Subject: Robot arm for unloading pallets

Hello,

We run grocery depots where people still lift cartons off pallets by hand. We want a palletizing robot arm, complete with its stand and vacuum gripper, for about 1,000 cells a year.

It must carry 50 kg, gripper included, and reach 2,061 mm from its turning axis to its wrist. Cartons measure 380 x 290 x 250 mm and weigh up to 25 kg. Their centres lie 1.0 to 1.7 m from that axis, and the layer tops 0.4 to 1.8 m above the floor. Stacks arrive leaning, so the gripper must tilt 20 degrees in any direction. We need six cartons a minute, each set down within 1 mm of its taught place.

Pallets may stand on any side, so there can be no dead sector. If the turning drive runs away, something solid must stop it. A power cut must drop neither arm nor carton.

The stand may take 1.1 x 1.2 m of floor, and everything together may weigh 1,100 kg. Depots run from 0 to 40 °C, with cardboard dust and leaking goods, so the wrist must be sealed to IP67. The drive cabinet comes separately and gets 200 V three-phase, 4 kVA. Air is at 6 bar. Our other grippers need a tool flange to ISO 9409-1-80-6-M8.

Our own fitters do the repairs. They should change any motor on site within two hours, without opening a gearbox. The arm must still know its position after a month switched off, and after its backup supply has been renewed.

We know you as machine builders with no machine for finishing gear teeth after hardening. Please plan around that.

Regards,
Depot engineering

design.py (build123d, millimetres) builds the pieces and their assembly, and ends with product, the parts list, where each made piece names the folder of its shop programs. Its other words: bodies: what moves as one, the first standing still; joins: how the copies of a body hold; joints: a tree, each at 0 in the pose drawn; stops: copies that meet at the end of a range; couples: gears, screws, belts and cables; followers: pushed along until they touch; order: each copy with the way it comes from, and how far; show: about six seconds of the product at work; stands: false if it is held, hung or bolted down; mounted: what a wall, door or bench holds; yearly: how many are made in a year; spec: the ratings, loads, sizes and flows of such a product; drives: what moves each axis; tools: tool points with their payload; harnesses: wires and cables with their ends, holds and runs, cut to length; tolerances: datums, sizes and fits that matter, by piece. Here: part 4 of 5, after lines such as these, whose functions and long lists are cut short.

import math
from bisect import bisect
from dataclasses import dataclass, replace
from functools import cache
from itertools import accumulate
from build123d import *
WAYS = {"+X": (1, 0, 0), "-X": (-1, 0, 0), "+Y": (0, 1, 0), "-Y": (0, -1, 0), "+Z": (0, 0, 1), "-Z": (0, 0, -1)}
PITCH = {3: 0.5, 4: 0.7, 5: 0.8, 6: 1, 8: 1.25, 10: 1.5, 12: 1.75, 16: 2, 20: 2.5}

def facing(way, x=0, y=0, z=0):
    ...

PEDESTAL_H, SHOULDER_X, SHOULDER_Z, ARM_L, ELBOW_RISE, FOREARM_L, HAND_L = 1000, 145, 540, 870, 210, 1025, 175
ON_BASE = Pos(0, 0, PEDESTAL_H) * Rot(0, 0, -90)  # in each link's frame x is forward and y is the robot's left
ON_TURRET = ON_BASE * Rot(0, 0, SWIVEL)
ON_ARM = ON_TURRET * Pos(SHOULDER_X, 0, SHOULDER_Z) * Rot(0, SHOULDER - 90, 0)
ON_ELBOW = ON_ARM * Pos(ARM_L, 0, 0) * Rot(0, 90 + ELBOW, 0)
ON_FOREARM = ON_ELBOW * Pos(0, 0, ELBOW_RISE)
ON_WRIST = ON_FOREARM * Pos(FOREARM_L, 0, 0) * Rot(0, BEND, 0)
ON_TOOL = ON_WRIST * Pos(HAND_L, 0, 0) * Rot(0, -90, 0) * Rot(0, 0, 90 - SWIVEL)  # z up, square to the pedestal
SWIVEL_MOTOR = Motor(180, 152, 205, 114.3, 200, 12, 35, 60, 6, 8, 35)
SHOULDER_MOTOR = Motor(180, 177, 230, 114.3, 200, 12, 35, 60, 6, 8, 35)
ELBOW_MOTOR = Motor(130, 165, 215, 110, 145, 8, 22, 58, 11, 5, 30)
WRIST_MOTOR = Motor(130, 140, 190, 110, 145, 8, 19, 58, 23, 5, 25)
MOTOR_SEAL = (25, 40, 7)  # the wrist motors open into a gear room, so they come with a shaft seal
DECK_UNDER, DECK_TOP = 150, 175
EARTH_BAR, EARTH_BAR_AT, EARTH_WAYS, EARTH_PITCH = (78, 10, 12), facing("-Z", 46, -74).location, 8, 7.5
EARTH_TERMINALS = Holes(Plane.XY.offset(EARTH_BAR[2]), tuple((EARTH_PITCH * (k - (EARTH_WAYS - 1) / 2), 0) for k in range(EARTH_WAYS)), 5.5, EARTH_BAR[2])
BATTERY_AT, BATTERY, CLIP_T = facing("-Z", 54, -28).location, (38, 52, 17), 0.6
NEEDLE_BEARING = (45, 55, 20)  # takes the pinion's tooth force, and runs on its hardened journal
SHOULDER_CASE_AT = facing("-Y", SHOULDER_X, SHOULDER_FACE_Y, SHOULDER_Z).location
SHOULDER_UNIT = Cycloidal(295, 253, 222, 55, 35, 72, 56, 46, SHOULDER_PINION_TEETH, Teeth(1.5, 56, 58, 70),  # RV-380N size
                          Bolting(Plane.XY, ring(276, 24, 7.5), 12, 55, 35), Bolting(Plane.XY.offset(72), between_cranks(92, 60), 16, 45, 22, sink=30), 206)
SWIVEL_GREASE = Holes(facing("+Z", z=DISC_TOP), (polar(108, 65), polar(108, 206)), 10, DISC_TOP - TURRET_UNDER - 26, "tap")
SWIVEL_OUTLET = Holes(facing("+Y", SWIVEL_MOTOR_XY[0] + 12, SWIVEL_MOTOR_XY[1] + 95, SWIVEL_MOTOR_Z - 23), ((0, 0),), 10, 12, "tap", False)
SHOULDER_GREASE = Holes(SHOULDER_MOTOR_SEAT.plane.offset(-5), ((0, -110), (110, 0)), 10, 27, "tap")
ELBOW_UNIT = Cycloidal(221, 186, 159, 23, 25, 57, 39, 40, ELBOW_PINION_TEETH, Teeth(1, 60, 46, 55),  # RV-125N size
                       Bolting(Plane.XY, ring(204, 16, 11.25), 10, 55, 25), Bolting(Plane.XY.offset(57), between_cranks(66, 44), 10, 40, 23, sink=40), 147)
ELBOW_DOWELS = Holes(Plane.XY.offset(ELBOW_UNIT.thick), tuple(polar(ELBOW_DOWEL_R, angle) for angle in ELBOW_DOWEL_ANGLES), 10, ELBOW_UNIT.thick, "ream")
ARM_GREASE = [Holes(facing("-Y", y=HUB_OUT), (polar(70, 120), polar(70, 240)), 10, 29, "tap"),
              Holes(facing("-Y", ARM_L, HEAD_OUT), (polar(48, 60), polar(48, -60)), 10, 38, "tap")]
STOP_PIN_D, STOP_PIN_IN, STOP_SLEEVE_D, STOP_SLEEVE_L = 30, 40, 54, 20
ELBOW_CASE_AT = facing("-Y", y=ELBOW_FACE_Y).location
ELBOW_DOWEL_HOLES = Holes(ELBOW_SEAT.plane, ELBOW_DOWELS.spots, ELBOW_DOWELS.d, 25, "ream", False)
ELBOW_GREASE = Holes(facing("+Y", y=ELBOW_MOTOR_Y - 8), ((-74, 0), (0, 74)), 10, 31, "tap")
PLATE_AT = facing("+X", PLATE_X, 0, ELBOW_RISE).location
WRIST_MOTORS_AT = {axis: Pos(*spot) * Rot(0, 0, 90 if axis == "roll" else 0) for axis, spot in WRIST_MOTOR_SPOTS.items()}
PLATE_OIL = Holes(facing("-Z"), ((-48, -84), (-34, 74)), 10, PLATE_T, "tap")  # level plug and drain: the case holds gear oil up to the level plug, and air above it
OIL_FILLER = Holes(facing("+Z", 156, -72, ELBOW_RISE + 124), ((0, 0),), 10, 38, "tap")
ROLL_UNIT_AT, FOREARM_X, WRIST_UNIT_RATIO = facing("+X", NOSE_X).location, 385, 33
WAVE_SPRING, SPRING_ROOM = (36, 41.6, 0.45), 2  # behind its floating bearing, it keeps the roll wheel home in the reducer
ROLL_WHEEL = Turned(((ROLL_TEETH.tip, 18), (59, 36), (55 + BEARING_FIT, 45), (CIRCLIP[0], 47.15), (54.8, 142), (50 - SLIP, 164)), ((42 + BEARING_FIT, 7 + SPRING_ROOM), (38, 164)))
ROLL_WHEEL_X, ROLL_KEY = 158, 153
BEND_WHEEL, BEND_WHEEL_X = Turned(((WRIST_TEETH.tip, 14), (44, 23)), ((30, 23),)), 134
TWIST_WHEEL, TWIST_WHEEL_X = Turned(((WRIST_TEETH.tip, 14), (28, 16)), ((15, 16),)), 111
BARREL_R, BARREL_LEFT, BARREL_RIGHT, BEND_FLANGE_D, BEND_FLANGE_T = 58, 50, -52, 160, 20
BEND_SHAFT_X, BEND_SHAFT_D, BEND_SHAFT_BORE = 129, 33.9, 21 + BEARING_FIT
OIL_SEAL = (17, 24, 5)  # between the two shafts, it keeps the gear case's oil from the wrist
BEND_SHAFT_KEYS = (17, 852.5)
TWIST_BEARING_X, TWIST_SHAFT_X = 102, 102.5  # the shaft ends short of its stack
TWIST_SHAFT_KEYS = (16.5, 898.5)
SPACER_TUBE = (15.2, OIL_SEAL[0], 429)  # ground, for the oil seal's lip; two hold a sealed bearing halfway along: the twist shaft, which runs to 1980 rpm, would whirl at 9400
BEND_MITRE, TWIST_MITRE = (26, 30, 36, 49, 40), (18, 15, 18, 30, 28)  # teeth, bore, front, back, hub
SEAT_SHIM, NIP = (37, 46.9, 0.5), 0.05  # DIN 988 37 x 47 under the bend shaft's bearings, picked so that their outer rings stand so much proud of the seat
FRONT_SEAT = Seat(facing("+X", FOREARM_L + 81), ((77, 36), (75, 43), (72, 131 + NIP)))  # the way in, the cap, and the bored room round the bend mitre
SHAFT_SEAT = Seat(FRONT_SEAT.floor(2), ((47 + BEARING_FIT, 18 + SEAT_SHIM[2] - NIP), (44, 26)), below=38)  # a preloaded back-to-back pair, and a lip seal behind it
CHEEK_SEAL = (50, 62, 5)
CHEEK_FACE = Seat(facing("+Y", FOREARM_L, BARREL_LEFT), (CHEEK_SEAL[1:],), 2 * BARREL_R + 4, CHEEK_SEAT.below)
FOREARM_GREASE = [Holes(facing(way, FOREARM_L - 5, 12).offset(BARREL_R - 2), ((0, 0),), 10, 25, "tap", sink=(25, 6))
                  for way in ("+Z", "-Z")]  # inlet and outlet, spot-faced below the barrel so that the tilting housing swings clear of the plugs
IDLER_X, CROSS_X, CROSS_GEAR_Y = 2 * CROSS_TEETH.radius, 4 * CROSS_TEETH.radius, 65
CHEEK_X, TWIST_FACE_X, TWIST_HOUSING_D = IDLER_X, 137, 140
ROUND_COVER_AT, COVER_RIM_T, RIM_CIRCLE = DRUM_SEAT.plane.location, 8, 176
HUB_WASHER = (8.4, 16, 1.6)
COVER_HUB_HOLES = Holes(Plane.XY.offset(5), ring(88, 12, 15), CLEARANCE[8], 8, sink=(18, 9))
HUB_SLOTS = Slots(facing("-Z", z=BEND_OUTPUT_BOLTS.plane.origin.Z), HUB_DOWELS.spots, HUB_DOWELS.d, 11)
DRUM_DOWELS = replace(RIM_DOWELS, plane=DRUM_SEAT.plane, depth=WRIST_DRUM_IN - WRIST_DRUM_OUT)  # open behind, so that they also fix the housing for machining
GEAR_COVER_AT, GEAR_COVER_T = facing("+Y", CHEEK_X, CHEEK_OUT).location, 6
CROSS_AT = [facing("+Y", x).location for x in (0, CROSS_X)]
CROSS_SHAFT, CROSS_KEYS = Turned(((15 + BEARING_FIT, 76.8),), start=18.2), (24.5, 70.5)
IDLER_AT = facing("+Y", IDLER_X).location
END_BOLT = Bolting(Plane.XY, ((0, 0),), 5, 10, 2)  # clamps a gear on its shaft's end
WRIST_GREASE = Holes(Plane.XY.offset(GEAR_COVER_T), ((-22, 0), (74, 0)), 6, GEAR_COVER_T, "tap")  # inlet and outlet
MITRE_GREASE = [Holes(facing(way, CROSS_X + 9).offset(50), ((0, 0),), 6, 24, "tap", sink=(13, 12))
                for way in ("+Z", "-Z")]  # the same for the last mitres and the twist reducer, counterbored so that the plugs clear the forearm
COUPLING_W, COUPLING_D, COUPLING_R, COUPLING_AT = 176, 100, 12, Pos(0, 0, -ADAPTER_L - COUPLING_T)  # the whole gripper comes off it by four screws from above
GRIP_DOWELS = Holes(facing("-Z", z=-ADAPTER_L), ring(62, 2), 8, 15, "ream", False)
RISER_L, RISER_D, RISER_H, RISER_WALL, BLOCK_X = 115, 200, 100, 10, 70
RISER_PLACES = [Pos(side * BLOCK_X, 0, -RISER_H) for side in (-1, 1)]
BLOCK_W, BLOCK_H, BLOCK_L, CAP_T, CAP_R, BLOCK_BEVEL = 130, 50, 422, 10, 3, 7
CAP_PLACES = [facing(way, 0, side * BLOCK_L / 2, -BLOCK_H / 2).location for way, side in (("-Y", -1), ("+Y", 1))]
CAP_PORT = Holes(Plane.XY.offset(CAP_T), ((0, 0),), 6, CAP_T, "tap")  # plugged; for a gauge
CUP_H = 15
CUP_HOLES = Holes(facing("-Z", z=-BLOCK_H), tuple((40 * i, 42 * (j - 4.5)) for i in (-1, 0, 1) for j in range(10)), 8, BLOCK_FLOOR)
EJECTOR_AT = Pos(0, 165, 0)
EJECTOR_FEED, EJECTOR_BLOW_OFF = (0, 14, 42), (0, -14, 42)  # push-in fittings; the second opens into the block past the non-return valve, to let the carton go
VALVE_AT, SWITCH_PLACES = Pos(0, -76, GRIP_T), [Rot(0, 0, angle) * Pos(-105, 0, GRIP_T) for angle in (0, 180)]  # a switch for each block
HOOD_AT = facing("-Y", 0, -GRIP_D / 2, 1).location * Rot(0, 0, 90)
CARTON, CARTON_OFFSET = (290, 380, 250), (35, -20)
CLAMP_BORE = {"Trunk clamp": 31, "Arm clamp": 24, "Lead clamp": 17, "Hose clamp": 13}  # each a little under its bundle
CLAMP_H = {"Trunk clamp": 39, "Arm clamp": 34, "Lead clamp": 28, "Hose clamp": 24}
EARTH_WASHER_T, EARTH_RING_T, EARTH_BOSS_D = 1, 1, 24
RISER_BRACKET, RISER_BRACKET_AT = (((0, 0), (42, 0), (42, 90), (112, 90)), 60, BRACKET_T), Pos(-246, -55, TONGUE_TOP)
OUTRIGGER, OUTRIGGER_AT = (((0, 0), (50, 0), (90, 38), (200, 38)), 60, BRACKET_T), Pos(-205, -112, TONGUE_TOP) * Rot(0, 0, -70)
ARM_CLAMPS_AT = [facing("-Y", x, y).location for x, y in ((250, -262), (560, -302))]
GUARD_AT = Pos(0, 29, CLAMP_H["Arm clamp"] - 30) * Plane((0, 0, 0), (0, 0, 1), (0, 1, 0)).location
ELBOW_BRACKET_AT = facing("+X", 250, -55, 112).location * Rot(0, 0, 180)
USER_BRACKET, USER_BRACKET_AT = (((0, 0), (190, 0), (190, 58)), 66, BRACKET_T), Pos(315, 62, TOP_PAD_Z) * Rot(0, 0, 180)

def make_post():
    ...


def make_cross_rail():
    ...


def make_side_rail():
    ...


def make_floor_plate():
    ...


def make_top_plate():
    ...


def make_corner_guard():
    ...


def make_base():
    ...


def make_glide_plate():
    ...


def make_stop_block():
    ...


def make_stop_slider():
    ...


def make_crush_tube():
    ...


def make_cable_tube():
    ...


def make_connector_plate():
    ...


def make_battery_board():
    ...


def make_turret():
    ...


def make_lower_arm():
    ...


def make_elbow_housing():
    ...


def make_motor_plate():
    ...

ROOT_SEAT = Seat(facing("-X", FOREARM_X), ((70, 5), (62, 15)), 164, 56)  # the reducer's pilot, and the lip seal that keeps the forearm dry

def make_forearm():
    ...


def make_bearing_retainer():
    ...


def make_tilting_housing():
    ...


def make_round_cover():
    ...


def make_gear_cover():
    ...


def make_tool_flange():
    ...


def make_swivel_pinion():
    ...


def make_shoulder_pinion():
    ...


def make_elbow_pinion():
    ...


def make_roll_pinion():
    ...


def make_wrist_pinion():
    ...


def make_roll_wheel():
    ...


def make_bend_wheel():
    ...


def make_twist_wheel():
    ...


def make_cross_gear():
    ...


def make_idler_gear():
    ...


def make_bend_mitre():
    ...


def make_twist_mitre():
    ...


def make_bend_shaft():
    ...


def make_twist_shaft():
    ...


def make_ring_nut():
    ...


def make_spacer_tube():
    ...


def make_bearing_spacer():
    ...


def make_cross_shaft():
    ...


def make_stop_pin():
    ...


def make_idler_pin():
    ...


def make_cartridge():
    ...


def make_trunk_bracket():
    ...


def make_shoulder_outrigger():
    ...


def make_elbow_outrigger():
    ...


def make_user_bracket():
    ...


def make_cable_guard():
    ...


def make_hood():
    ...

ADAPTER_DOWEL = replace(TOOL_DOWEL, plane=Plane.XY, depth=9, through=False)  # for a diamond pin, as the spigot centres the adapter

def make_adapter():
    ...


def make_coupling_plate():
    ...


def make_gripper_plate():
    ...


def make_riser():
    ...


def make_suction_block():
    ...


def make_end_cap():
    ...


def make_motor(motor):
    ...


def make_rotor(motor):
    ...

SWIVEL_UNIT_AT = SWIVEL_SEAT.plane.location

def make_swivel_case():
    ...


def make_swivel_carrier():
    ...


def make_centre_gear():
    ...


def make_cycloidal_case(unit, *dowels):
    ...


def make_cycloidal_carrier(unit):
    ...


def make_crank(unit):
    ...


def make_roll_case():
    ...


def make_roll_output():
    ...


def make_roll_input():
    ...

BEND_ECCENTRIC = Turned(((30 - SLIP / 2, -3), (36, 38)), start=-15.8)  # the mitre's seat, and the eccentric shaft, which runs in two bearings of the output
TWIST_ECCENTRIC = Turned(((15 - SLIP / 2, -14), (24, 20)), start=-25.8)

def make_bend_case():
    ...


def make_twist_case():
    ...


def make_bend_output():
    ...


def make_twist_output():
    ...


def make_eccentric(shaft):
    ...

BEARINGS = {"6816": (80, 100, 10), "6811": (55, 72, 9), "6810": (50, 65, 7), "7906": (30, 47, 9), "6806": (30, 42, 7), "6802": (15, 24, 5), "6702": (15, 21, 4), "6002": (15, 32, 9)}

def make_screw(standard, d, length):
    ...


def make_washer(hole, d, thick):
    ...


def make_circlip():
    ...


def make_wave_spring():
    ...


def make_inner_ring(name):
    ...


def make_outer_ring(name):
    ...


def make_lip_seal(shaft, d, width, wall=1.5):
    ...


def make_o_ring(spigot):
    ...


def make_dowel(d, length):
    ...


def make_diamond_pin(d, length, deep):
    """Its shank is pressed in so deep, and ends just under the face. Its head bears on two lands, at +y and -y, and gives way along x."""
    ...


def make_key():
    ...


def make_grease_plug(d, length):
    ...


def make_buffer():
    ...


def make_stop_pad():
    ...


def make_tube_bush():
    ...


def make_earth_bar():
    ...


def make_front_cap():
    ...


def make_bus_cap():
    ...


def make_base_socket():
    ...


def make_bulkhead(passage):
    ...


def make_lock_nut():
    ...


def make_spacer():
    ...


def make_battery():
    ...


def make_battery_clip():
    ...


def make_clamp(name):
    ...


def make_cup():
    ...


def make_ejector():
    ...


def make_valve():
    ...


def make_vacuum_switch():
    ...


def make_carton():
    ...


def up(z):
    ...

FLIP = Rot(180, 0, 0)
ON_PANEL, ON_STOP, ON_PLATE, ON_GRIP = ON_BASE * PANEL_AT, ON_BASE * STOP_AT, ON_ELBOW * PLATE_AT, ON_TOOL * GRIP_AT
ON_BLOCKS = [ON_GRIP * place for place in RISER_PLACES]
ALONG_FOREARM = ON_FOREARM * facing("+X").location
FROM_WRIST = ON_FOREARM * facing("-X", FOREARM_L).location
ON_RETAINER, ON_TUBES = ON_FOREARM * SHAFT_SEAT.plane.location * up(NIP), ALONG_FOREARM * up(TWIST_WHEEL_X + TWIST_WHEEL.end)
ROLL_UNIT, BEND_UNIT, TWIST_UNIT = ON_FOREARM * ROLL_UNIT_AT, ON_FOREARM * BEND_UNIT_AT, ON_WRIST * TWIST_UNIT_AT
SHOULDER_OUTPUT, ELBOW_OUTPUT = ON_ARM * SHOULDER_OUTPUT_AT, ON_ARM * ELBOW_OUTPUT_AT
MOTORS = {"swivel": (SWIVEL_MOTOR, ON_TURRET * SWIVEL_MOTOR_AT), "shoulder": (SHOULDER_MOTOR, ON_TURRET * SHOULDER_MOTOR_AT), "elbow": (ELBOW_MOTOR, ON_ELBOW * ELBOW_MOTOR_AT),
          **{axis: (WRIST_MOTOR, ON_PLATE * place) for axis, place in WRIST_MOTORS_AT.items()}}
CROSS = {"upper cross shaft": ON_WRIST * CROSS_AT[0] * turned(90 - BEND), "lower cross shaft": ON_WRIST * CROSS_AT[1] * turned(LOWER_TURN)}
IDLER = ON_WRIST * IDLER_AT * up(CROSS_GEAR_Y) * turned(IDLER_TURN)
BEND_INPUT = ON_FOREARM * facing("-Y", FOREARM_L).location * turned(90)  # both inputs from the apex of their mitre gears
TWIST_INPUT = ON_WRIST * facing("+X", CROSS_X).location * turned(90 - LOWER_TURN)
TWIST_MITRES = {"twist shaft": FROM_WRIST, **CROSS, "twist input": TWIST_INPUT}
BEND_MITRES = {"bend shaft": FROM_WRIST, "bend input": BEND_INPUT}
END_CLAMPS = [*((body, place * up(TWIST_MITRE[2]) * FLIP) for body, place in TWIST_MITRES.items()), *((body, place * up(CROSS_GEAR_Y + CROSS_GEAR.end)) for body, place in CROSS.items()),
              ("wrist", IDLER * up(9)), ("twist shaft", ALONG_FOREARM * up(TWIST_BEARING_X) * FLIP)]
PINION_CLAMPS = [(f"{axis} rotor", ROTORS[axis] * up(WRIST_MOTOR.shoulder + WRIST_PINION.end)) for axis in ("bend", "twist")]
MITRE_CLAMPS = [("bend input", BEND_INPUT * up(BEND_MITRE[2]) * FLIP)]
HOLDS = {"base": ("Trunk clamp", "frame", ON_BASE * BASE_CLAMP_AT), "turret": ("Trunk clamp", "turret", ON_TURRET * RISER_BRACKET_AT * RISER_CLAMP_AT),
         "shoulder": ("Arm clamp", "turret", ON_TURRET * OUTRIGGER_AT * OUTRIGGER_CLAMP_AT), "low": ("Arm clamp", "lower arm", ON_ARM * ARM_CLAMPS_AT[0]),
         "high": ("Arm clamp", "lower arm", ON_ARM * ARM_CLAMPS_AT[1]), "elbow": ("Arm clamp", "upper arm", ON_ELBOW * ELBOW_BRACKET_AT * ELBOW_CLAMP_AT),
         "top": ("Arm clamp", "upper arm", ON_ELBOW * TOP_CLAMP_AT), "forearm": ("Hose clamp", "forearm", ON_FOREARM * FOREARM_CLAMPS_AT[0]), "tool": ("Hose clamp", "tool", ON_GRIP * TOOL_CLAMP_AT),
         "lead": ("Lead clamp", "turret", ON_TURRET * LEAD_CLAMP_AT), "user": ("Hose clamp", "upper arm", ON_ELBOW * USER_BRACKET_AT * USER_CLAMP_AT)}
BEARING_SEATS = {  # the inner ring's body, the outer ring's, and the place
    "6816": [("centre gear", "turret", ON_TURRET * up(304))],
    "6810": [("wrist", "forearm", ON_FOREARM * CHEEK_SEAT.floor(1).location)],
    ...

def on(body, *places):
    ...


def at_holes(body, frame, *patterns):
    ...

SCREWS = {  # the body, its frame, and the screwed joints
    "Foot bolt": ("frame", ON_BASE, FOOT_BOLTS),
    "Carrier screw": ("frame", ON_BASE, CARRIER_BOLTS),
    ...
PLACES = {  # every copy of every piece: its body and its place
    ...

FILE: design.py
    "Roll wheel": on("roll input", ALONG_FOREARM * up(ROLL_WHEEL_X)),
    "Circlip": on("roll input", ALONG_FOREARM * up(ROLL_WHEEL_X + ROLL_WHEEL.outside[2][1])),
    "Wave spring": on("roll input", ALONG_FOREARM * up(ROLL_WHEEL_X + ROLL_WHEEL.inside[0][1] - SPRING_ROOM)),
    "Bend wheel": on("bend shaft", ALONG_FOREARM * up(BEND_WHEEL_X)),
    "Twist wheel": on("twist shaft", ALONG_FOREARM * up(TWIST_WHEEL_X)),
    "Roll case": on("upper arm", ROLL_UNIT),
    "Roll input": on("roll input", ROLL_UNIT),
    "Roll output": on("forearm", ROLL_UNIT),
    "Forearm": on("forearm", ON_FOREARM),
    "Bend shaft": on("bend shaft", ALONG_FOREARM * up(BEND_SHAFT_X)),
    "Twist shaft": on("twist shaft", ALONG_FOREARM * up(TWIST_SHAFT_X)),
    "Spacer tube": on("twist shaft", ON_TUBES, ON_TUBES * up(SPACER_TUBE[2] + BEARINGS["6702"][2])),
    "Ring nut": on("bend shaft", FROM_WRIST * up(BEND_MITRE[2]) * FLIP, ALONG_FOREARM * up(BEND_WHEEL_X) * FLIP),
    "Bearing retainer": on("forearm", ON_RETAINER),
    "Shaft seal": on("forearm", ON_FOREARM * SHAFT_SEAT.floor(1).location),
    "Oil seal": on("bend shaft", ALONG_FOREARM * up(BEND_SHAFT_X + OIL_SEAL[2]) * FLIP),
    "Root seal": on("forearm", ON_FOREARM * ROOT_SEAT.floor(1).location),
    "Bend mitre": list(BEND_MITRES.items()),
    "Twist mitre": list(TWIST_MITRES.items()),
    "Front cap": on("forearm", ON_FOREARM * FRONT_SEAT.floor(1).location),
    "Cheek seal": on("forearm", ON_FOREARM * CHEEK_FACE.plane.location * FLIP),
    "Bend case": on("forearm", BEND_UNIT),
    "Bend input": on("bend input", BEND_INPUT * up(-BARREL_RIGHT)),
    "Bend output": on("wrist", ON_WRIST * facing("-Y", y=BARREL_RIGHT).location),
    "Tilting housing": on("wrist", ON_WRIST),
    "Round cover": on("wrist", ON_WRIST * ROUND_COVER_AT),
    "Hub washer": at_holes("wrist", ON_WRIST * ROUND_COVER_AT, COVER_HUB_HOLES),
    "Hub dowel": at_holes("wrist", ON_WRIST * ROUND_COVER_AT * up(HUB_SLOTS.depth - 1), HUB_SLOTS),
    "Rim dowel": at_holes("wrist", ON_WRIST * Pos(0, 12, 0), DRUM_DOWELS),
    "Gear cover": on("wrist", ON_WRIST * GEAR_COVER_AT),
    "Cartridge": on("wrist", *(ON_WRIST * place for place in CROSS_AT)),
    "Cross shaft": list(CROSS.items()),
    "Bearing spacer": list(CROSS.items()),
    "Cross gear": [(body, place * up(CROSS_GEAR_Y)) for body, place in CROSS.items()],
    "Idler pin": on("wrist", ON_WRIST * IDLER_AT),
    "Idler gear": on("idler", IDLER),
    "Twist case": on("wrist", TWIST_UNIT),
    "Twist input": on("twist input", TWIST_INPUT * up(TWIST_FACE_X - CROSS_X)),
    "Twist output": on("tool", ON_TOOL * up(HAND_L - TWIST_FACE_X) * FLIP),
    "Tool flange": on("tool", ON_TOOL),
    "Tool dowel": at_holes("tool", ON_TOOL * up(-8), ADAPTER_DOWEL),
    "Adapter": on("tool", ON_TOOL),
    "Coupling plate": on("tool", ON_TOOL * COUPLING_AT),
    "Gripper dowel": at_holes("tool", ON_TOOL * up(GRIP_DOWELS.depth - 1), GRIP_DOWELS),
    "Gripper plate": on("tool", ON_GRIP),
    "Riser": on("tool", *ON_BLOCKS),
    "Suction block": on("tool", *ON_BLOCKS),
    "End cap": on("tool", *(block * cap for block in ON_BLOCKS for cap in CAP_PLACES)),
    "Suction cup": on("tool", *(block * place for block in ON_BLOCKS for place in CUP_HOLES.places)),
    "Ejector": on("tool", *(block * EJECTOR_AT for block in ON_BLOCKS)),
    "Valve": on("tool", ON_GRIP * VALVE_AT),
    "Vacuum switch": on("tool", *(ON_GRIP * place for place in SWITCH_PLACES)),
    "Hood": on("tool", ON_GRIP * HOOD_AT),
    "Carton": on("tool", ON_GRIP * Pos(*CARTON_OFFSET, -RISER_H - BLOCK_H - CUP_H)),
    "Trunk bracket": on("turret", ON_TURRET * RISER_BRACKET_AT),
    "Shoulder outrigger": on("turret", ON_TURRET * OUTRIGGER_AT),
    "Cable guard": on("lower arm", *(ON_ARM * place * GUARD_AT for place in ARM_CLAMPS_AT)),
    "Elbow outrigger": on("upper arm", ON_ELBOW * ELBOW_BRACKET_AT),
    "User bracket": on("upper arm", ON_ELBOW * USER_BRACKET_AT),
    **{name: [(body, place) for kind, body, place in HOLDS.values() if kind == name] for name in CLAMP_BORE},
    **{f"Inner ring {name}": [(body, place) for body, _, place in seats] for name, seats in BEARING_SEATS.items()},
    **{f"Outer ring {name}": [(body, place) for _, body, place in seats] for name, seats in BEARING_SEATS.items()},
    "Key": [("roll input", ALONG_FOREARM * Pos(25, 0, ROLL_WHEEL_X + ROLL_KEY)), *on("bend shaft", *(ALONG_FOREARM * Pos(15, 0, BEND_SHAFT_X + z) for z in BEND_SHAFT_KEYS)),
            *on("twist shaft", *(ALONG_FOREARM * Pos(7.5, 0, TWIST_SHAFT_X + z) for z in TWIST_SHAFT_KEYS)), *((body, place * Pos(7.5, 0, z)) for body, place in CROSS.items() for z in CROSS_KEYS)],
    "Shim 15": [*((body, place * up(TWIST_MITRE[3])) for body, place in TWIST_MITRES.items() if body != "twist input"), *((body, place * up(CROSS_GEAR_Y - 1)) for body, place in CROSS.items())],
    "Shim 30": on("bend shaft", FROM_WRIST * up(BEND_MITRE[3]), ALONG_FOREARM * up(ROLL_WHEEL_X - 1)),
    "Shim 37": on("forearm", ON_FOREARM * SHAFT_SEAT.floor().location),
    "Spacer ring": on("twist shaft", ALONG_FOREARM * up(TWIST_WHEEL_X) * FLIP),
    "End washer": END_CLAMPS,
    "Pinion washer": PINION_CLAMPS,
    "Mitre washer": MITRE_CLAMPS,
    "End screw": [(body, place * up(END_BOLT.grip)) for body, place in END_CLAMPS + PINION_CLAMPS + MITRE_CLAMPS],
    "O ring 260": on("turret", ON_TURRET * SWIVEL_UNIT_AT * FLIP),
    "O ring 253": on("turret", ON_TURRET * SHOULDER_CASE_AT * FLIP),
    "O ring 206": on("lower arm", SHOULDER_OUTPUT * up(SHOULDER_UNIT.face)),
    "O ring 147": on("lower arm", ELBOW_OUTPUT * up(ELBOW_UNIT.face)),
    "O ring 186": on("upper arm", ON_ELBOW * ELBOW_CASE_AT * FLIP),
    "O ring 124": on("forearm", BEND_UNIT * FLIP),
    "O ring 144": on("upper arm", ROLL_UNIT * FLIP),
    "O ring 102": on("forearm", ALONG_FOREARM * up(FOREARM_X)),

    "O ring 69": on("frame", ON_BASE * up(DECK_TOP + 2)),
    "O ring 24": on("tool", *(block * EJECTOR_AT * FLIP for block in ON_BLOCKS)),
    "O ring 114": on("turret", MOTORS["swivel"][1], MOTORS["shoulder"][1]),
    "O ring 110": [*on("upper arm", *(MOTORS[axis][1] for axis in ("elbow", *WRIST_MOTORS_AT))), ("wrist", TWIST_UNIT * FLIP)],
    "Grease plug": [*at_holes("turret", ON_TURRET, SWIVEL_GREASE, SWIVEL_OUTLET, SHOULDER_GREASE), *at_holes("lower arm", ON_ARM, *ARM_GREASE), *at_holes("upper arm", ON_ELBOW, ELBOW_GREASE),
                    *at_holes("forearm", ON_FOREARM, *FOREARM_GREASE)],
    "Oil plug": at_holes("upper arm", ON_ELBOW, PLATE_OIL.at(PLATE_AT), OIL_FILLER),
    "Port plug": [*at_holes("wrist", ON_WRIST, WRIST_GREASE.at(GEAR_COVER_AT), *MITRE_GREASE),
                  *at_holes("tool", ON_GRIP, *(CAP_PORT.at(block * cap) for block in RISER_PLACES for cap in CAP_PLACES))],
    **{name: at_holes(*joint) for name, joint in SCREWS.items()}}


def copies(name, piece):
    return [place * piece for _, place in PLACES[name]]


def screws(name):
    joint = SCREWS[name][2]
    return copies(name, make_screw(joint.standard, joint.size, joint.length))


if __name__ == "__main__":
    assembly = Compound(children=[
        *copies("Floor plate", make_floor_plate()),  # Floor plate
        *copies("Post", make_post()),  # Post
        *copies("Cross rail", make_cross_rail()),  # Cross rail
        *copies("Side rail", make_side_rail()),  # Side rail
        *copies("Top plate", make_top_plate()),  # Top plate
        *copies("Corner guard", make_corner_guard()),  # Corner guard
        *copies("Foot dowel", make_dowel(12, 30)),  # Foot dowel
        *copies("Foot washer", make_washer(21, 37, 3)),  # Foot washer
        *copies("Base", make_base()),  # Base
        *copies("Glide plate", make_glide_plate()),  # Glide plate
        *copies("Cable tube", make_cable_tube()),  # Cable tube
        *copies("Tube bush", make_tube_bush()),  # Tube bush
        *copies("Stop block", make_stop_block()),  # Stop block
        *copies("Stop dowel", make_dowel(16, 40)),  # Stop dowel
        *copies("Crush tube", make_crush_tube()),  # Crush tube
        *copies("Stop pad", make_stop_pad()),  # Stop pad
        *copies("Stop slider", make_stop_slider()),  # Stop slider
        *copies("Connector plate", make_connector_plate()),  # Connector plate
        *copies("Base socket", make_base_socket()),  # Base socket
        *copies("User socket", make_bulkhead(0)),  # User socket
        *copies("Air union", make_bulkhead(8)),  # Air union
        *copies("Lock nut", make_lock_nut()),  # Lock nut
        *copies("Fieldbus cap", make_bus_cap()),  # Fieldbus cap
        *copies("Board spacer", make_spacer()),  # Board spacer
        *copies("Battery board", make_battery_board()),  # Battery board
        *copies("Battery clip", make_battery_clip()),  # Battery clip
        *copies("Battery", make_battery()),  # Battery
        *copies("Earth washer", make_washer(6.4, 12, EARTH_WASHER_T)),  # Earth washer
        *copies("Earth bar", make_earth_bar()),  # Earth bar
        *copies("Swivel carrier", make_swivel_carrier()),  # Swivel carrier
        *copies("Swivel case", make_swivel_case()),  # Swivel case
        *copies("Centre gear", make_centre_gear()),  # Centre gear
        *copies("Turret", make_turret()),  # Turret
        *copies("Tube seal", make_lip_seal(70, 90, 10)),  # Tube seal
        *copies("Pinion seal", make_lip_seal(52, 72, 8)),  # Pinion seal
        *copies("Needle bearing", make_washer(*NEEDLE_BEARING)),  # Needle bearing
        *copies("Swivel motor", make_motor(SWIVEL_MOTOR)),  # Swivel motor
        *copies("Swivel rotor", make_rotor(SWIVEL_MOTOR)),  # Swivel rotor
        *copies("Swivel pinion", make_swivel_pinion()),  # Swivel pinion
        *copies("Shoulder motor", make_motor(SHOULDER_MOTOR)),  # Shoulder motor
        *copies("Shoulder rotor", make_rotor(SHOULDER_MOTOR)),  # Shoulder rotor
        *copies("Shoulder pinion", make_shoulder_pinion()),  # Shoulder pinion
        *copies("Shoulder case", make_cycloidal_case(SHOULDER_UNIT)),  # Shoulder case
        *copies("Shoulder carrier", make_cycloidal_carrier(SHOULDER_UNIT)),  # Shoulder carrier
        *copies("Shoulder crank", make_crank(SHOULDER_UNIT)),  # Shoulder crank
        *copies("Lower arm", make_lower_arm()),  # Lower arm
        *copies("Buffer", make_buffer()),  # Buffer
        *copies("Stop pin", make_stop_pin()),  # Stop pin
        *copies("Stop sleeve", make_washer(STOP_PIN_D + 0.1, STOP_SLEEVE_D, STOP_SLEEVE_L)),  # Stop sleeve
        *copies("Elbow carrier", make_cycloidal_carrier(ELBOW_UNIT)),  # Elbow carrier
        *copies("Elbow crank", make_crank(ELBOW_UNIT)),  # Elbow crank
        *copies("Elbow case", make_cycloidal_case(ELBOW_UNIT, ELBOW_DOWELS)),  # Elbow case
        *copies("Elbow dowel", make_diamond_pin(10, 40, ELBOW_DOWEL_HOLES.depth)),  # Elbow dowel
        *copies("Elbow housing", make_elbow_housing()),  # Elbow housing
        *copies("Elbow seal", make_lip_seal(35, 52, 7)),  # Elbow seal
        *copies("Elbow motor", make_motor(ELBOW_MOTOR)),  # Elbow motor
        *copies("Elbow rotor", make_rotor(ELBOW_MOTOR)),  # Elbow rotor
        *copies("Elbow pinion", make_elbow_pinion()),  # Elbow pinion
        *copies("Motor plate", make_motor_plate()),  # Motor plate
        *copies("Plate dowel", make_dowel(8, 24)),  # Plate dowel
        *copies("Wrist motor", make_motor(WRIST_MOTOR)),  # Wrist motor
        *copies("Motor seal", make_lip_seal(*MOTOR_SEAL)),  # Motor seal
        *copies("Wrist rotor", make_rotor(WRIST_MOTOR)),  # Wrist rotor
        *copies("Roll pinion", make_roll_pinion()),  # Roll pinion
        *copies("Wrist pinion", make_wrist_pinion()),  # Wrist pinion
        *copies("Roll wheel", make_roll_wheel()),  # Roll wheel
        *copies("Circlip", make_circlip()),  # Circlip
        *copies("Wave spring", make_wave_spring()),  # Wave spring
        *copies("Bend wheel", make_bend_wheel()),  # Bend wheel
        *copies("Twist wheel", make_twist_wheel()),  # Twist wheel
        *copies("Roll case", make_roll_case()),  # Roll case
        *copies("Roll input", make_roll_input()),  # Roll input
        *copies("Roll output", make_roll_output()),  # Roll output
        *copies("Forearm", make_forearm()),  # Forearm
        *copies("Bend shaft", make_bend_shaft()),  # Bend shaft
        *copies("Twist shaft", make_twist_shaft()),  # Twist shaft
        *copies("Spacer tube", make_spacer_tube()),  # Spacer tube
        *copies("Ring nut", make_ring_nut()),  # Ring nut
        *copies("Bearing retainer", make_bearing_retainer()),  # Bearing retainer
        *copies("Shaft seal", make_lip_seal(BEND_SHAFT_D, 44, 7)),  # Shaft seal
        *copies("Oil seal", make_lip_seal(*OIL_SEAL, 0.7)),  # Oil seal
        *copies("Root seal", make_lip_seal(BEND_SHAFT_D, 62, 10)),  # Root seal
        *copies("Bend mitre", make_bend_mitre()),  # Bend mitre
        *copies("Twist mitre", make_twist_mitre()),  # Twist mitre
        *copies("Front cap", make_front_cap()),  # Front cap
        *copies("Cheek seal", make_lip_seal(*CHEEK_SEAL)),  # Cheek seal
        *copies("Bend case", make_bend_case()),  # Bend case
        *copies("Bend input", make_eccentric(BEND_ECCENTRIC)),  # Bend input
        *copies("Bend output", make_bend_output()),  # Bend output
        *copies("Tilting housing", make_tilting_housing()),  # Tilting housing
        *copies("Round cover", make_round_cover()),  # Round cover
        *copies("Hub washer", make_washer(*HUB_WASHER)),  # Hub washer
        *copies("Hub dowel", make_dowel(10, 24)),  # Hub dowel
        *copies("Rim dowel", make_dowel(6, 20)),  # Rim dowel
        *copies("Gear cover", make_gear_cover()),  # Gear cover
        *copies("Cartridge", make_cartridge()),  # Cartridge
        *copies("Cross shaft", make_cross_shaft()),  # Cross shaft
        *copies("Bearing spacer", make_bearing_spacer()),  # Bearing spacer
        *copies("Cross gear", make_cross_gear()),  # Cross gear
        *copies("Idler pin", make_idler_pin()),  # Idler pin
        *copies("Idler gear", make_idler_gear()),  # Idler gear
        *copies("Twist case", make_twist_case()),  # Twist case
        *copies("Twist input", make_eccentric(TWIST_ECCENTRIC)),  # Twist input
        *copies("Twist output", make_twist_output()),  # Twist output
        *copies("Tool flange", make_tool_flange()),  # Tool flange
        *copies("Tool dowel", make_diamond_pin(8, 16, 8)),  # Tool dowel
        *copies("Adapter", make_adapter()),  # Adapter
        *copies("Coupling plate", make_coupling_plate()),  # Coupling plate
        *copies("Gripper dowel", make_dowel(8, 40)),  # Gripper dowel
        *copies("Gripper plate", make_gripper_plate()),  # Gripper plate
        *copies("Riser", make_riser()),  # Riser
        *copies("Suction block", make_suction_block()),  # Suction block
        *copies("End cap", make_end_cap()),  # End cap
        *copies("Suction cup", make_cup()),  # Suction cup
        *copies("Ejector", make_ejector()),  # Ejector
        *copies("Valve", make_valve()),  # Valve
        *copies("Vacuum switch", make_vacuum_switch()),  # Vacuum switch
        *copies("Hood", make_hood()),  # Hood
        *copies("Carton", make_carton()),  # Carton
        *copies("Trunk bracket", make_trunk_bracket()),  # Trunk bracket
        *copies("Shoulder outrigger", make_shoulder_outrigger()),  # Shoulder outrigger
        *copies("Cable guard", make_cable_guard()),  # Cable guard
        *copies("Elbow outrigger", make_elbow_outrigger()),  # Elbow outrigger
        *copies("User bracket", make_user_bracket()),  # User bracket
        *copies("Trunk clamp", make_clamp("Trunk clamp")),  # Trunk clamp
        *copies("Arm clamp", make_clamp("Arm clamp")),  # Arm clamp
        *copies("Lead clamp", make_clamp("Lead clamp")),  # Lead clamp
        *copies("Hose clamp", make_clamp("Hose clamp")),  # Hose clamp
        *copies("Inner ring 6816", make_inner_ring("6816")),  # Inner ring 6816
        *copies("Inner ring 6811", make_inner_ring("6811")),  # Inner ring 6811
        *copies("Inner ring 6810", make_inner_ring("6810")),  # Inner ring 6810
        *copies("Inner ring 7906", make_inner_ring("7906")),  # Inner ring 7906
        *copies("Inner ring 6806", make_inner_ring("6806")),  # Inner ring 6806
        *copies("Inner ring 6802", make_inner_ring("6802")),  # Inner ring 6802
        *copies("Inner ring 6702", make_inner_ring("6702")),  # Inner ring 6702
        *copies("Inner ring 6002", make_inner_ring("6002")),  # Inner ring 6002
        *copies("Outer ring 6816", make_outer_ring("6816")),  # Outer ring 6816
        *copies("Outer ring 6811", make_outer_ring("6811")),  # Outer ring 6811
        *copies("Outer ring 6810", make_outer_ring("6810")),  # Outer ring 6810
        *copies("Outer ring 7906", make_outer_ring("7906")),  # Outer ring 7906
        *copies("Outer ring 6806", make_outer_ring("6806")),  # Outer ring 6806
        *copies("Outer ring 6802", make_outer_ring("6802")),  # Outer ring 6802
        *copies("Outer ring 6702", make_outer_ring("6702")),  # Outer ring 6702
        *copies("Outer ring 6002", make_outer_ring("6002")),  # Outer ring 6002
        *copies("Key", make_key()),  # Key
        *copies("Shim 15", make_washer(15.1, 19, 1)),  # Shim 15
        *copies("Shim 30", make_washer(30.1, 34, 1)),  # Shim 30
        *copies("Shim 37", make_washer(*SEAT_SHIM)),  # Shim 37
        *copies("Spacer ring", make_washer(15.1, 19, TWIST_WHEEL_X - TWIST_BEARING_X - BEARINGS["6802"][2])),  # Spacer ring
        *copies("End washer", make_washer(5.3, 19, END_BOLT.grip)),  # End washer
        *copies("Pinion washer", make_washer(5.3, 28, END_BOLT.grip)),  # Pinion washer
        *copies("Mitre washer", make_washer(5.3, 36, END_BOLT.grip)),  # Mitre washer
        *copies("End screw", make_screw(END_BOLT.standard, END_BOLT.size, END_BOLT.length)),  # End screw
        *copies("O ring 260", make_o_ring(260)),  # O ring 260
        *copies("O ring 253", make_o_ring(253)),  # O ring 253
        *copies("O ring 206", make_o_ring(SHOULDER_UNIT.seal)),  # O ring 206
        *copies("O ring 147", make_o_ring(ELBOW_UNIT.seal)),  # O ring 147
        *copies("O ring 186", make_o_ring(186)),  # O ring 186
        *copies("O ring 124", make_o_ring(124)),  # O ring 124
        *copies("O ring 144", make_o_ring(144)),  # O ring 144
        *copies("O ring 102", make_o_ring(102)),  # O ring 102
        *copies("O ring 69", make_o_ring(69)),  # O ring 69
        *copies("O ring 24", make_o_ring(24)),  # O ring 24
        *copies("O ring 114", make_o_ring(114.3)),  # O ring 114
        *copies("O ring 110", make_o_ring(110)),  # O ring 110
        *copies("Grease plug", make_grease_plug(10, 8)),  # Grease plug
        *copies("Oil plug", make_grease_plug(10, 8)),  # Oil plug
        *copies("Port plug", make_grease_plug(6, 6)),  # Port plug
        *screws("Foot bolt"),  # Foot bolt
        *screws("Carrier screw"),  # Carrier screw
        *screws("Cable tube screw"),  # Cable tube screw
        *screws("Glide plate screw"),  # Glide plate screw
        *screws("Connector plate screw"),  # Connector plate screw
        *screws("Socket screw"),  # Socket screw
        *screws("Earth screw"),  # Earth screw
        *screws("Earth bar screw"),  # Earth bar screw
        *screws("Stop screw"),  # Stop screw
        *screws("Board screw"),  # Board screw
        *screws("Battery screw"),  # Battery screw
        *screws("Base clamp screw"),  # Base clamp screw
        *screws("Swivel case screw"),  # Swivel case screw
        *screws("Swivel motor screw"),  # Swivel motor screw
        *screws("Swivel pinion screw"),  # Swivel pinion screw
        *screws("Shoulder case screw"),  # Shoulder case screw
        *screws("Shoulder motor screw"),  # Shoulder motor screw
        *screws("Shoulder pinion screw"),  # Shoulder pinion screw
        *screws("Turret bracket screw"),  # Turret bracket screw
        *screws("Turret clamp screw"),  # Turret clamp screw
        *screws("Shoulder clamp screw"),  # Shoulder clamp screw
        *screws("Lead clamp screw"),  # Lead clamp screw
        *screws("Turret spare screw"),  # Turret spare screw
        *screws("Arm spare screw"),  # Arm spare screw
        *screws("Hub screw"),  # Hub screw
        *screws("Head screw"),  # Head screw
        *screws("Guard screw"),  # Guard screw
        *screws("Elbow case screw"),  # Elbow case screw
        *screws("Elbow spare screw"),  # Elbow spare screw
        *screws("Elbow motor screw"),  # Elbow motor screw
        *screws("Elbow pinion screw"),  # Elbow pinion screw
        *screws("Elbow bracket screw"),  # Elbow bracket screw
        *screws("User bracket screw"),  # User bracket screw
        *screws("User clamp screw"),  # User clamp screw
        *screws("Elbow clamp screw"),  # Elbow clamp screw
        *screws("Top clamp screw"),  # Top clamp screw
        *screws("Motor plate screw"),  # Motor plate screw
        *screws("Wrist motor screw"),  # Wrist motor screw
        *screws("Roll pinion screw"),  # Roll pinion screw
        *screws("Roll case screw"),  # Roll case screw
        *screws("Forearm screw"),  # Forearm screw
        *screws("Retainer screw"),  # Retainer screw
        *screws("Forearm clamp screw"),  # Forearm clamp screw
        *screws("Bend case screw"),  # Bend case screw
        *screws("Cover rim screw"),  # Cover rim screw
        *screws("Cover hub screw"),  # Cover hub screw
        *screws("Cartridge screw"),  # Cartridge screw
        *screws("Gear cover screw"),  # Gear cover screw
        *screws("Twist case screw"),  # Twist case screw
        *screws("Flange screw"),  # Flange screw
        *screws("Adapter screw"),  # Adapter screw
        *screws("Gripper plate screw"),  # Gripper plate screw
        *screws("Riser screw"),  # Riser screw
        *screws("Block screw"),  # Block screw
        *screws("End cap screw"),  # End cap screw
        *screws("Ejector screw"),  # Ejector screw
        *screws("Valve screw"),  # Valve screw
        *screws("Switch screw"),  # Switch screw
        *screws("Hood screw"),  # Hood screw
        *screws("Edge screw"),  # Edge screw
        *screws("Tool clamp screw"),  # Tool clamp screw
    ])


# ================================================================ the product
def of(name, body=None):
    """The names of a piece's copies, or of those on one body."""
    return [f"{name}-{k + 1}" for k, (carrier, _) in enumerate(PLACES[name]) if body in (None, carrier)]


def place_of(copy):
    name, _, number = copy.rpartition("-")
    return PLACES[name][int(number) - 1][1]


def point(frame, *xyz):
    return [round(v, 3) for v in (frame * Pos(*xyz or (0, 0, 0))).position]


def way(frame, *xyz):
    return [round(v, 7) for v in ((frame * Pos(*xyz or (0, 0, 1))).position - frame.position).normalized()]


# The controller stands in a cabinet of its own, so every rail ends at the connector plate:
#   200 V three-phase from six servo amplifiers, power socket: swivel 24 A rated, 60 A peak, on 6 mm2; shoulder 30 A, 70 A peak, on 10 mm2; elbow 17 A, 42 A peak, on 4 mm2;
#     roll, bend and twist 7 A, 17 A peak, on 1 mm2.
#     The amps in the list flow without end: those that hold 50 kg at full reach, and for the swivel the r.m.s. value of a fast cycle. The contacts bear the rated currents.
#     The power socket's frame holds three modules of three 40 A contacts, for swivel, shoulder and elbow, and one of twelve 10 A contacts, for the wrist.
#   Protective earth, from that frame to the earth bar: a wire to each motor, and a strap to the base, whose bare foot is bolted to the pedestal's bare top.
#   24 V from the brake board, signal socket (four modules of twelve 10 A contacts): a switched pair for each brake, 1 A at most, in the motor's power plug.
#   5 V from the servo board, signal socket: 0.15 A and a serial pair for each encoder, in a screened cable.
#   3.6 V from the battery, through the battery board: 36 microamps for each encoder's turn counter.
#   24 V from the I/O board, user socket: the valve's coil, 0.1 A, which is powered only to let go, and both vacuum switches, each with its input.
#   Air at 6 bar comes through the union beside it. At rest the valve feeds the ejectors; powered, it blows into the blocks instead.
#   The stop buttons on cabinet, pendant and fence open the contactors ahead of the amplifiers and of the brake supply: the drives go dead and the springs set all six brakes.
def end(copy, by, frame, at, out, **more):
    return {"on": copy, "by": by, "at": point(frame, *at), "out": way(frame, *WAYS[out]), **{key: way(frame, *WAYS[value]) if value in WAYS else value for key, value in more.items()}}


def beside(clamp, distance):
    """A place on a clamp's axis."""
    kind, _, place = HOLDS[clamp]
    return {"at": point(place, distance, 0, CLAMP_H[kind] / 2), "along": way(place, 1, 0, 0)}


def clamped(*names):
    return {name: {"by": next(copy for copy in of(kind) if place_of(copy) is place), **beside(name, 0)} for name, (kind, _, place) in HOLDS.items() if name in names}


def run(start, length, stop, frame=None, *spots, cover="sleeve"):
    return {"via": [start, length, *(point(frame, *spot) for spot in spots), stop], **({"cover": cover} if cover else {})}


MOTOR_LEADS = {  # copy, mm2, amps, the way its angled plugs point
    "swivel": ("Swivel motor-1", 6, 16, "+Y"), "shoulder": ("Shoulder motor-1", 10, 24, "-Y"), "elbow": ("Elbow motor-1", 4, 13.5, "-Y"),
    **{axis: (f"Wrist motor-{k + 1}", 1, 5, "-Z") for k, axis in enumerate(WRIST_MOTORS_AT)}}
POWER_PLUGS = {23: ("M23 6", {"amps": 30, "mm2": 4}), 40: ("M40 6", {})}
MOTOR_PLUGS = {f"{axis} {kind}": end(copy, plug, MOTORS[axis][1], getattr(MOTORS[axis][0], kind), "+X", exit=leaving, keyed="by the length of its lead", **rating)
               for axis, (copy, _, _, leaving) in MOTOR_LEADS.items() for kind, plug, rating in (("power", *POWER_PLUGS[MOTORS[axis][0].plug]), ("signal", "M17 6", {}))}
POWER_PINS = {23: (1, 2, 6, 3, 4, 5), 40: (1, 2, 3, 4, 5, 6)}  # places of U, V, W, earth and the brake: the M23 insert is marked 1, 2, PE, 4, 5, 6, and the M40 U, V, W, PE, +, -
MOTOR_WIRES = [[net, source, f"{axis} power.{pin}", f"{size} mm2 flex {colour}", current]
               for k, (axis, (_, mm2, amps, _)) in enumerate(MOTOR_LEADS.items())
               for pin, (net, source, size, colour, current) in zip(POWER_PINS[MOTORS[axis][0].plug], (
                   *((f"{axis} {phase}", f"{'wrist ' * (k > 2)}power.{3 * (k % 3) + n}", mm2, colour, amps) for n, phase, colour in ((1, "U", "brown"), (2, "V", "black"), (3, "W", "grey"))),
                   ("PE", f"earth.{k + 1}", mm2, "green-yellow", 0),
                   *((f"{axis} brake{pole}", f"signal.{25 + 2 * k + n}", 0.5, colour, 1) for n, pole, colour in ((0, "+", "red"), (1, "-", "blue")))))]
BACKUP_WIRES = [[net, f"board.{2 * k + pin}", f"{axis} signal.{4 + pin}", f"AWG26 flex {colour}", 0.001]
                for k, axis in enumerate(MOTOR_LEADS) for pin, net, colour in ((1, "VBAT", "orange"), (2, "BAT0V", "grey"))]
ENCODER_CABLES = [{"kind": "4x0.25 screened robot cable", "d": 5.3, "from": "signal", "to": f"{axis} signal",
                   "cores": [[f"{axis} {net}", str(4 * k + pin), str(pin), colour, amps]
                             for pin, (net, colour, amps) in enumerate((("+5V", "red", 0.15), ("0V", "black", 0.15), ("data+", "blue", 0.02), ("data-", "white", 0.02)), 1)]}
                  for k, axis in enumerate(MOTOR_LEADS)]
USER_CORES = (("+24V", "1", "brown", 0.05), ("0V", "2", "blue", 0.05), ("left vacuum ok", "3", "black", 0.01), ("+24V", "4", "pink", 0.05), ("0V", "5", "grey", 0.05),
              ("right vacuum ok", "6", "violet", 0.01), ("valve+", "7", "red", 0.1), ("valve-", "8", "white", 0.1))
USER_ENDS, AIR_ENDS = [place for _, place in PLACES["User socket"]], [place for _, place in PLACES["Air union"]]
ON_VALVE, ON_SWITCHES, ON_EARTH_BAR, GREY = ON_GRIP * VALVE_AT, [ON_GRIP * place for place in SWITCH_PLACES], ON_PANEL * EARTH_BAR_AT * up(EARTH_BAR[2]), "grey sleeve"


def hose(name, size, first, second, length, *spots):
    return {"name": name, "after": "Switch screw-4", "ends": {"a": first, "b": second}, "runs": [run("a", length, "b", ON_GRIP, *spots, cover=None)],
            "cables": [{"kind": f"PU hose {size}x{size - 2}", "d": size, "from": "a", "to": "b"}]}


HARNESSES = [
    {"name": "Arm", "after": "Lock nut-4",
     "ends": {**{name: end("Connector plate-1", f"heavy-duty {poles}", place_of(copy), (0, y, -16), "-Z", drawn=copy, keyed="by coding pins", fitted_in_place=True, amps=amps, mm2=mm2)
                 for name, copy, y, poles, amps, mm2 in (("power", "Base socket-1", -11, 10, 40, 10), ("wrist power", "Base socket-1", 30, 12, 10, 2.5), ("signal", "Base socket-2", 0, 48, 10, 2.5))},
              "earth": end("Earth bar-1", "ferrule", ON_EARTH_BAR, (-EARTH_PITCH / 2, 0, 0), "+Z", row="+X", pitch=EARTH_PITCH),
              "board": {"board": "Battery board-1", "ref": "J3"},
              **{f"user {k + 1}": end(f"User socket-{k + 1}", "solder", place, (0, 0, -16), "-Z", row="+X", pitch=2) for k, place in enumerate(USER_ENDS)},
              **{f"air {k + 1}": end(f"Air union-{k + 1}", "fitting", place, (0, 0, -16), "-Z") for k, place in enumerate(AIR_ENDS)}, **MOTOR_PLUGS},
     "holds": {**clamped("base", "turret", "lead", "shoulder", "low", "high", "elbow", "top"), "box": beside("base", -45), "deck": beside("turret", -45), "side": beside("lead", 55),
               "front": beside("top", -50), "rear": {"at": point(ON_ELBOW, -195, 70, 330), "along": way(ON_ELBOW, -0.2, 0.5, -0.8)}},
     "runs": [run("power", 290, "box"), run("wrist power", 310, "box"), run("signal", 280, "box"), run("board", 310, "box"), run("earth", 290, "box"),
              run("user 1", 280, "box", cover=None), run("air 1", 270, "box", cover=None), run("box", 45, "base"),  # with slack to draw the plate out and change the battery
              run("base", 1050, "turret", ON_BASE, (-85, -35, 52), (-30, -115, 36), (75, -105, 30), (125, -10, 32), (80, 75, 44), (12, 45, 85), (0, 0, 160), (0, 0, 330), (-15, 40, 395),
                  cover="braid"),  # greased wires in a chafe-proof braid from clamp to clamp; their loop round the swivel axis winds and unwinds on the glide plate
              run("turret", 45, "deck"),
              run("deck", 350, "swivel power", ON_TURRET, (-245, -60, 460), (-215, -45, 560)), run("deck", 400, "swivel signal", ON_TURRET, (-235, -70, 470), (-175, -50, 610)),
              run("deck", 395, "lead", ON_TURRET, (-240, 10, 370), (-225, 120, 335), (-160, 175, 340), cover=GREY), run("lead", 55, "side", cover=GREY),
              run("side", 185, "shoulder power"), run("side", 205, "shoulder signal"),
              run("deck", 360, "shoulder", ON_TURRET, (-275, -120, 385), (-260, -225, 358), cover=GREY),
              run("shoulder", 670, "low", ON_TURRET, (40, -300, 385), (195, -295, 560), cover=GREY), run("low", 316, "high", cover=GREY),
              run("high", 800, "elbow", ON_ARM, (780, -345, 30), (930, -350, -10), (940, -345, -140), cover=GREY),
              run("elbow", 590, "top", ON_ELBOW, (250, -315, 250), (290, -170, 350), (245, -30, 372), cover=GREY), run("top", 50, "front"),
              run("front", 220, "user 2", ON_ELBOW, (50, 0, 385), (25, 40, 390), (60, 76, 382), cover=None),
              run("front", 240, "air 2", ON_ELBOW, (45, -15, 390), (15, 20, 410), (55, 46, 390), cover=None),
              run("front", 355, "roll power", ON_ELBOW, (-50, -55, 400), (-120, -85, 365)), run("front", 415, "roll signal", ON_ELBOW, (-80, -40, 375), (-180, -75, 335)),
              run("front", 340, "rear", ON_ELBOW, (-60, 0, 392), (-150, 30, 385)), run("rear", 205, "bend power"), run("rear", 140, "bend signal"),
              run("rear", 290, "twist power"), run("rear", 260, "twist signal"), run("rear", 340, "elbow power"), run("rear", 365, "elbow signal")],
     "wires": [*MOTOR_WIRES, *BACKUP_WIRES, ["PE", "power.10", "earth.7", "10 mm2 flex green-yellow"]],
     "cables": [*ENCODER_CABLES, {"kind": "PU hose 8x6", "d": 8, "from": "air 1", "to": "air 2"},
                {"kind": "8x0.25 robot cable", "d": 6, "from": "user 1", "to": "user 2", "cores": [[net, pin, pin, colour, amps] for net, pin, colour, amps in USER_CORES]}]},
    {"name": "Earth strap", "after": "Lock nut-4",
     "ends": {"bar": end("Earth bar-1", "ferrule", ON_EARTH_BAR, (*EARTH_TERMINALS.spots[-1], 0), "+Z"),
              "base": end("Earth screw-1", "ring M6", place_of("Earth screw-1"), (0, 0, -EARTH_RING_T), "-X", row="+Z")},
     "runs": [run("bar", 330, "base", cover=None)], "wires": [["PE", "bar.1", "base.1", "10 mm2 flex green-yellow"]]},
    {"name": "Battery lead", "after": "Battery-1",
     "ends": {"pack": end("Battery-1", "lead", place_of("Battery-1"), (0, -12, BATTERY[2]), "+Z", row="+X", pitch=3), "board": {"board": "Battery board-1", "ref": "J1"}},
     "runs": [run("pack", 55, "board", cover="twisted")], "wires": [["BAT1", "pack.1", "board.1", "AWG24 red", 0.001], ["BAT0V", "pack.2", "board.2", "AWG24 black", 0.001]]},
    {"name": "Tool",
     "ends": {"plug": end("User socket-2", "M17 8", USER_ENDS[1], (0, 0, 16), "+Z"), "air": end("Air union-2", "fitting", AIR_ENDS[1], (0, 0, 16), "+Z"),
              "inlet": end("Valve-1", "fitting", ON_VALVE, (-30, 0, 18), "-X"), "coil": end("Valve-1", "M8 3", ON_VALVE, (-15, 0, 41), "-X"),
              **{f"switch {k + 1}": end(f"Vacuum switch-{k + 1}", "M8 4", place, (0, 0, 30), "+Z", exit=("+Y", "-Y")[k], keyed="by the length of its lead") for k, place in enumerate(ON_SWITCHES)}},
     "holds": {**clamped("user", "forearm", "tool"), "upper": beside("user", 25), "lower": beside("tool", -16)},
     "runs": [run("plug", 84, "upper", cover=None), run("air", 139, "upper", cover=None), run("upper", 25, "user", cover=GREY),
              run("user", 830, "forearm", ON_FOREARM, (400, 0, 170), (450, -220, 170), (520, -110, 90), cover=GREY),
              run("forearm", 1400, "tool", ON_FOREARM, (740, -20, 140), (900, -160, 210), (1060, -340, 90), (1160, -360, -80), (1220, -200, -110),
                  cover=GREY),  # clamped behind the reach of the folded hand, and long enough to wind once round it either way
              run("tool", 16, "lower", cover=GREY),
              run("lower", 330, "inlet", ON_GRIP, (-66, 10, 52), (-76, -35, 52), (-110, -66, 42), cover=None), run("lower", 215, "coil", ON_GRIP, (-72, 0, 66), (-110, -50, 66), cover=None),
              run("lower", 220, "switch 1", ON_GRIP, (-72, 35, 58), (-85, 65, 90), (-110, 80, 68), cover=None),
              run("lower", 250, "switch 2", ON_GRIP, (-45, 52, 48), (20, 72, 56), (85, 85, 64), cover=None)],
     "cables": [{"kind": "PU hose 8x6", "d": 8, "from": "air", "to": "inlet"},
                *({"kind": f"{len(cores)}x0.25 robot cable", "d": 4, "from": "plug", "to": to,
                   "cores": [[net, pin, other, colour, amps] for (net, pin, colour, amps), other in zip(cores, pins)]}
                  for to, cores, pins in (("switch 1", USER_CORES[:3], "134"), ("switch 2", USER_CORES[3:6], "134"), ("coil", USER_CORES[6:], "43")))]},
    hose("Right ejector hose", 6, end("Valve-1", "fitting", ON_VALVE, (30, -10, 20), "+X"), end("Ejector-2", "fitting", place_of("Ejector-2"), EJECTOR_FEED, "+Z"),
         420, (125, -40, 32), (115, 80, 40), (78, 170, 50)),
    hose("Left ejector hose", 6, end("Valve-1", "fitting", ON_VALVE, (30, 10, 20), "+X"), end("Ejector-1", "fitting", place_of("Ejector-1"), EJECTOR_FEED, "+Z"),
         430, (95, -25, 32), (60, 95, 34), (-45, 165, 15)),
    hose("Right blow-off hose", 6, end("Valve-1", "fitting", ON_VALVE, (30, -10, 9), "+X"), end("Ejector-2", "fitting", place_of("Ejector-2"), EJECTOR_BLOW_OFF, "+Z"),
         350, (82, -45, 26), (78, 60, 30), (72, 125, 25)),
    hose("Left blow-off hose", 6, end("Valve-1", "fitting", ON_VALVE, (30, 10, 9), "+X"), end("Ejector-1", "fitting", place_of("Ejector-1"), EJECTOR_BLOW_OFF, "+Z"),
         380, (68, -25, 26), (30, 70, 28), (-50, 135, 15)),
    *(hose(f"{name} vacuum hose", 4, end(f"Vacuum switch-{k}", "fitting", ON_SWITCHES[k - 1], (-15, 0, 14), "-X"),
           end(f"Ejector-{k}", "fitting", place_of(f"Ejector-{k}"), (38 * side, 0, 18), out), 250, (160 * side, 40, 15), (155 * side, 130, -65))
      for name, k, side, out in (("Left", 1, -1, "-X"), ("Right", 2, 1, "+X")))]


# ---------------------------------------------------------------- pieces
BLUE, WHITE, BLACK = "#1557b8 paint", "#e4e0da paint", "black paint"
MADE = {
    ("mild steel S235", WHITE): ("Floor plate", "Post", "Cross rail", "Side rail", "Top plate"),
    ("cast iron", BLUE): ("Base",),
    ("ductile iron", BLUE): ("Turret", "Lower arm"),
    ("aluminium A356", BLUE): ("Elbow housing", "Forearm", "Tilting housing", "Round cover"),  # the foundry delivers them solution-treated and aged, T6
    ("aluminium 6061-T6", BLUE): ("Motor plate", "Gear cover"),
    ("mild steel S235", BLUE): ("Connector plate", "User bracket"),
    ("mild steel S235", BLACK): ("Trunk bracket", "Shoulder outrigger", "Elbow outrigger", "Cable guard"),
    # At full speed the wrist motors' gears run at 9.4, 8.2 and 11.8 m/s, in gear oil ISO VG 150; the mitres and cross gears at under 5 m/s, in semi-fluid grease NLGI 00.
    # The teeth are drawn finished. The shop cuts them with stock, which a gear house takes off after hardening: it hones the spur flanks to grade 6, and laps the mitres in pairs
    ("case-hardening steel 16MnCr5", "steel"): ("Swivel pinion", "Shoulder pinion", "Elbow pinion", "Roll pinion", "Wrist pinion", "Roll wheel", "Bend wheel", "Twist wheel",
                                                "Cross gear", "Idler gear", "Bend mitre", "Twist mitre"),
    ("alloy steel 42CrMo4", "steel"): ("Bend shaft", "Twist shaft", "Spacer tube", "Cross shaft", "Idler pin", "Stop pin"),
    ("alloy steel 42CrMo4", "black steel"): ("Stop slider",),
    ("structural steel S355", "black steel"): ("Stop block",),
    ("mild steel S235", "black steel"): ("Crush tube",),
    ("mild steel S235", "steel"): ("Bearing retainer",),
    ("steel C45", "steel"): ("Cable tube", "Cartridge", "Bearing spacer", "Ring nut"),
    ("steel C45", "zinc steel"): ("Tool flange",),
    ("aluminium 6061-T6", "aluminium"): ("Adapter", "Coupling plate", "Gripper plate"),
    ("aluminium 6063-T6", "aluminium"): ("Riser", "Suction block"),
    ("aluminium 6061-T6", "#1d2a78 paint"): ("End cap",),
    ("FR4", "green plastic"): ("Battery board",),
    ("acetal (POM)", "black plastic"): ("Glide plate",),
    ("stainless steel 304", "stainless steel"): ("Hood",)}


def bought(name, finish="steel", material="steel", grams=None, holes=(), threads=()):
    tapped = [{"male": False, "d": h.d, "pitch": PITCH[h.d], "from": point(place), "to": point(place, 0, 0, -h.depth)} for h in holes for place in h.places]
    return {"bought": name, "finish": finish, "material": material, **({"grams": grams} if grams else {}), **({"threads": [*tapped, *threads]} if holes or threads else {})}


def thread(male, d, pitch, z0, z1):
    return {"male": male, "d": d, "pitch": pitch, "from": [0, 0, z0], "to": [0, 0, z1]}
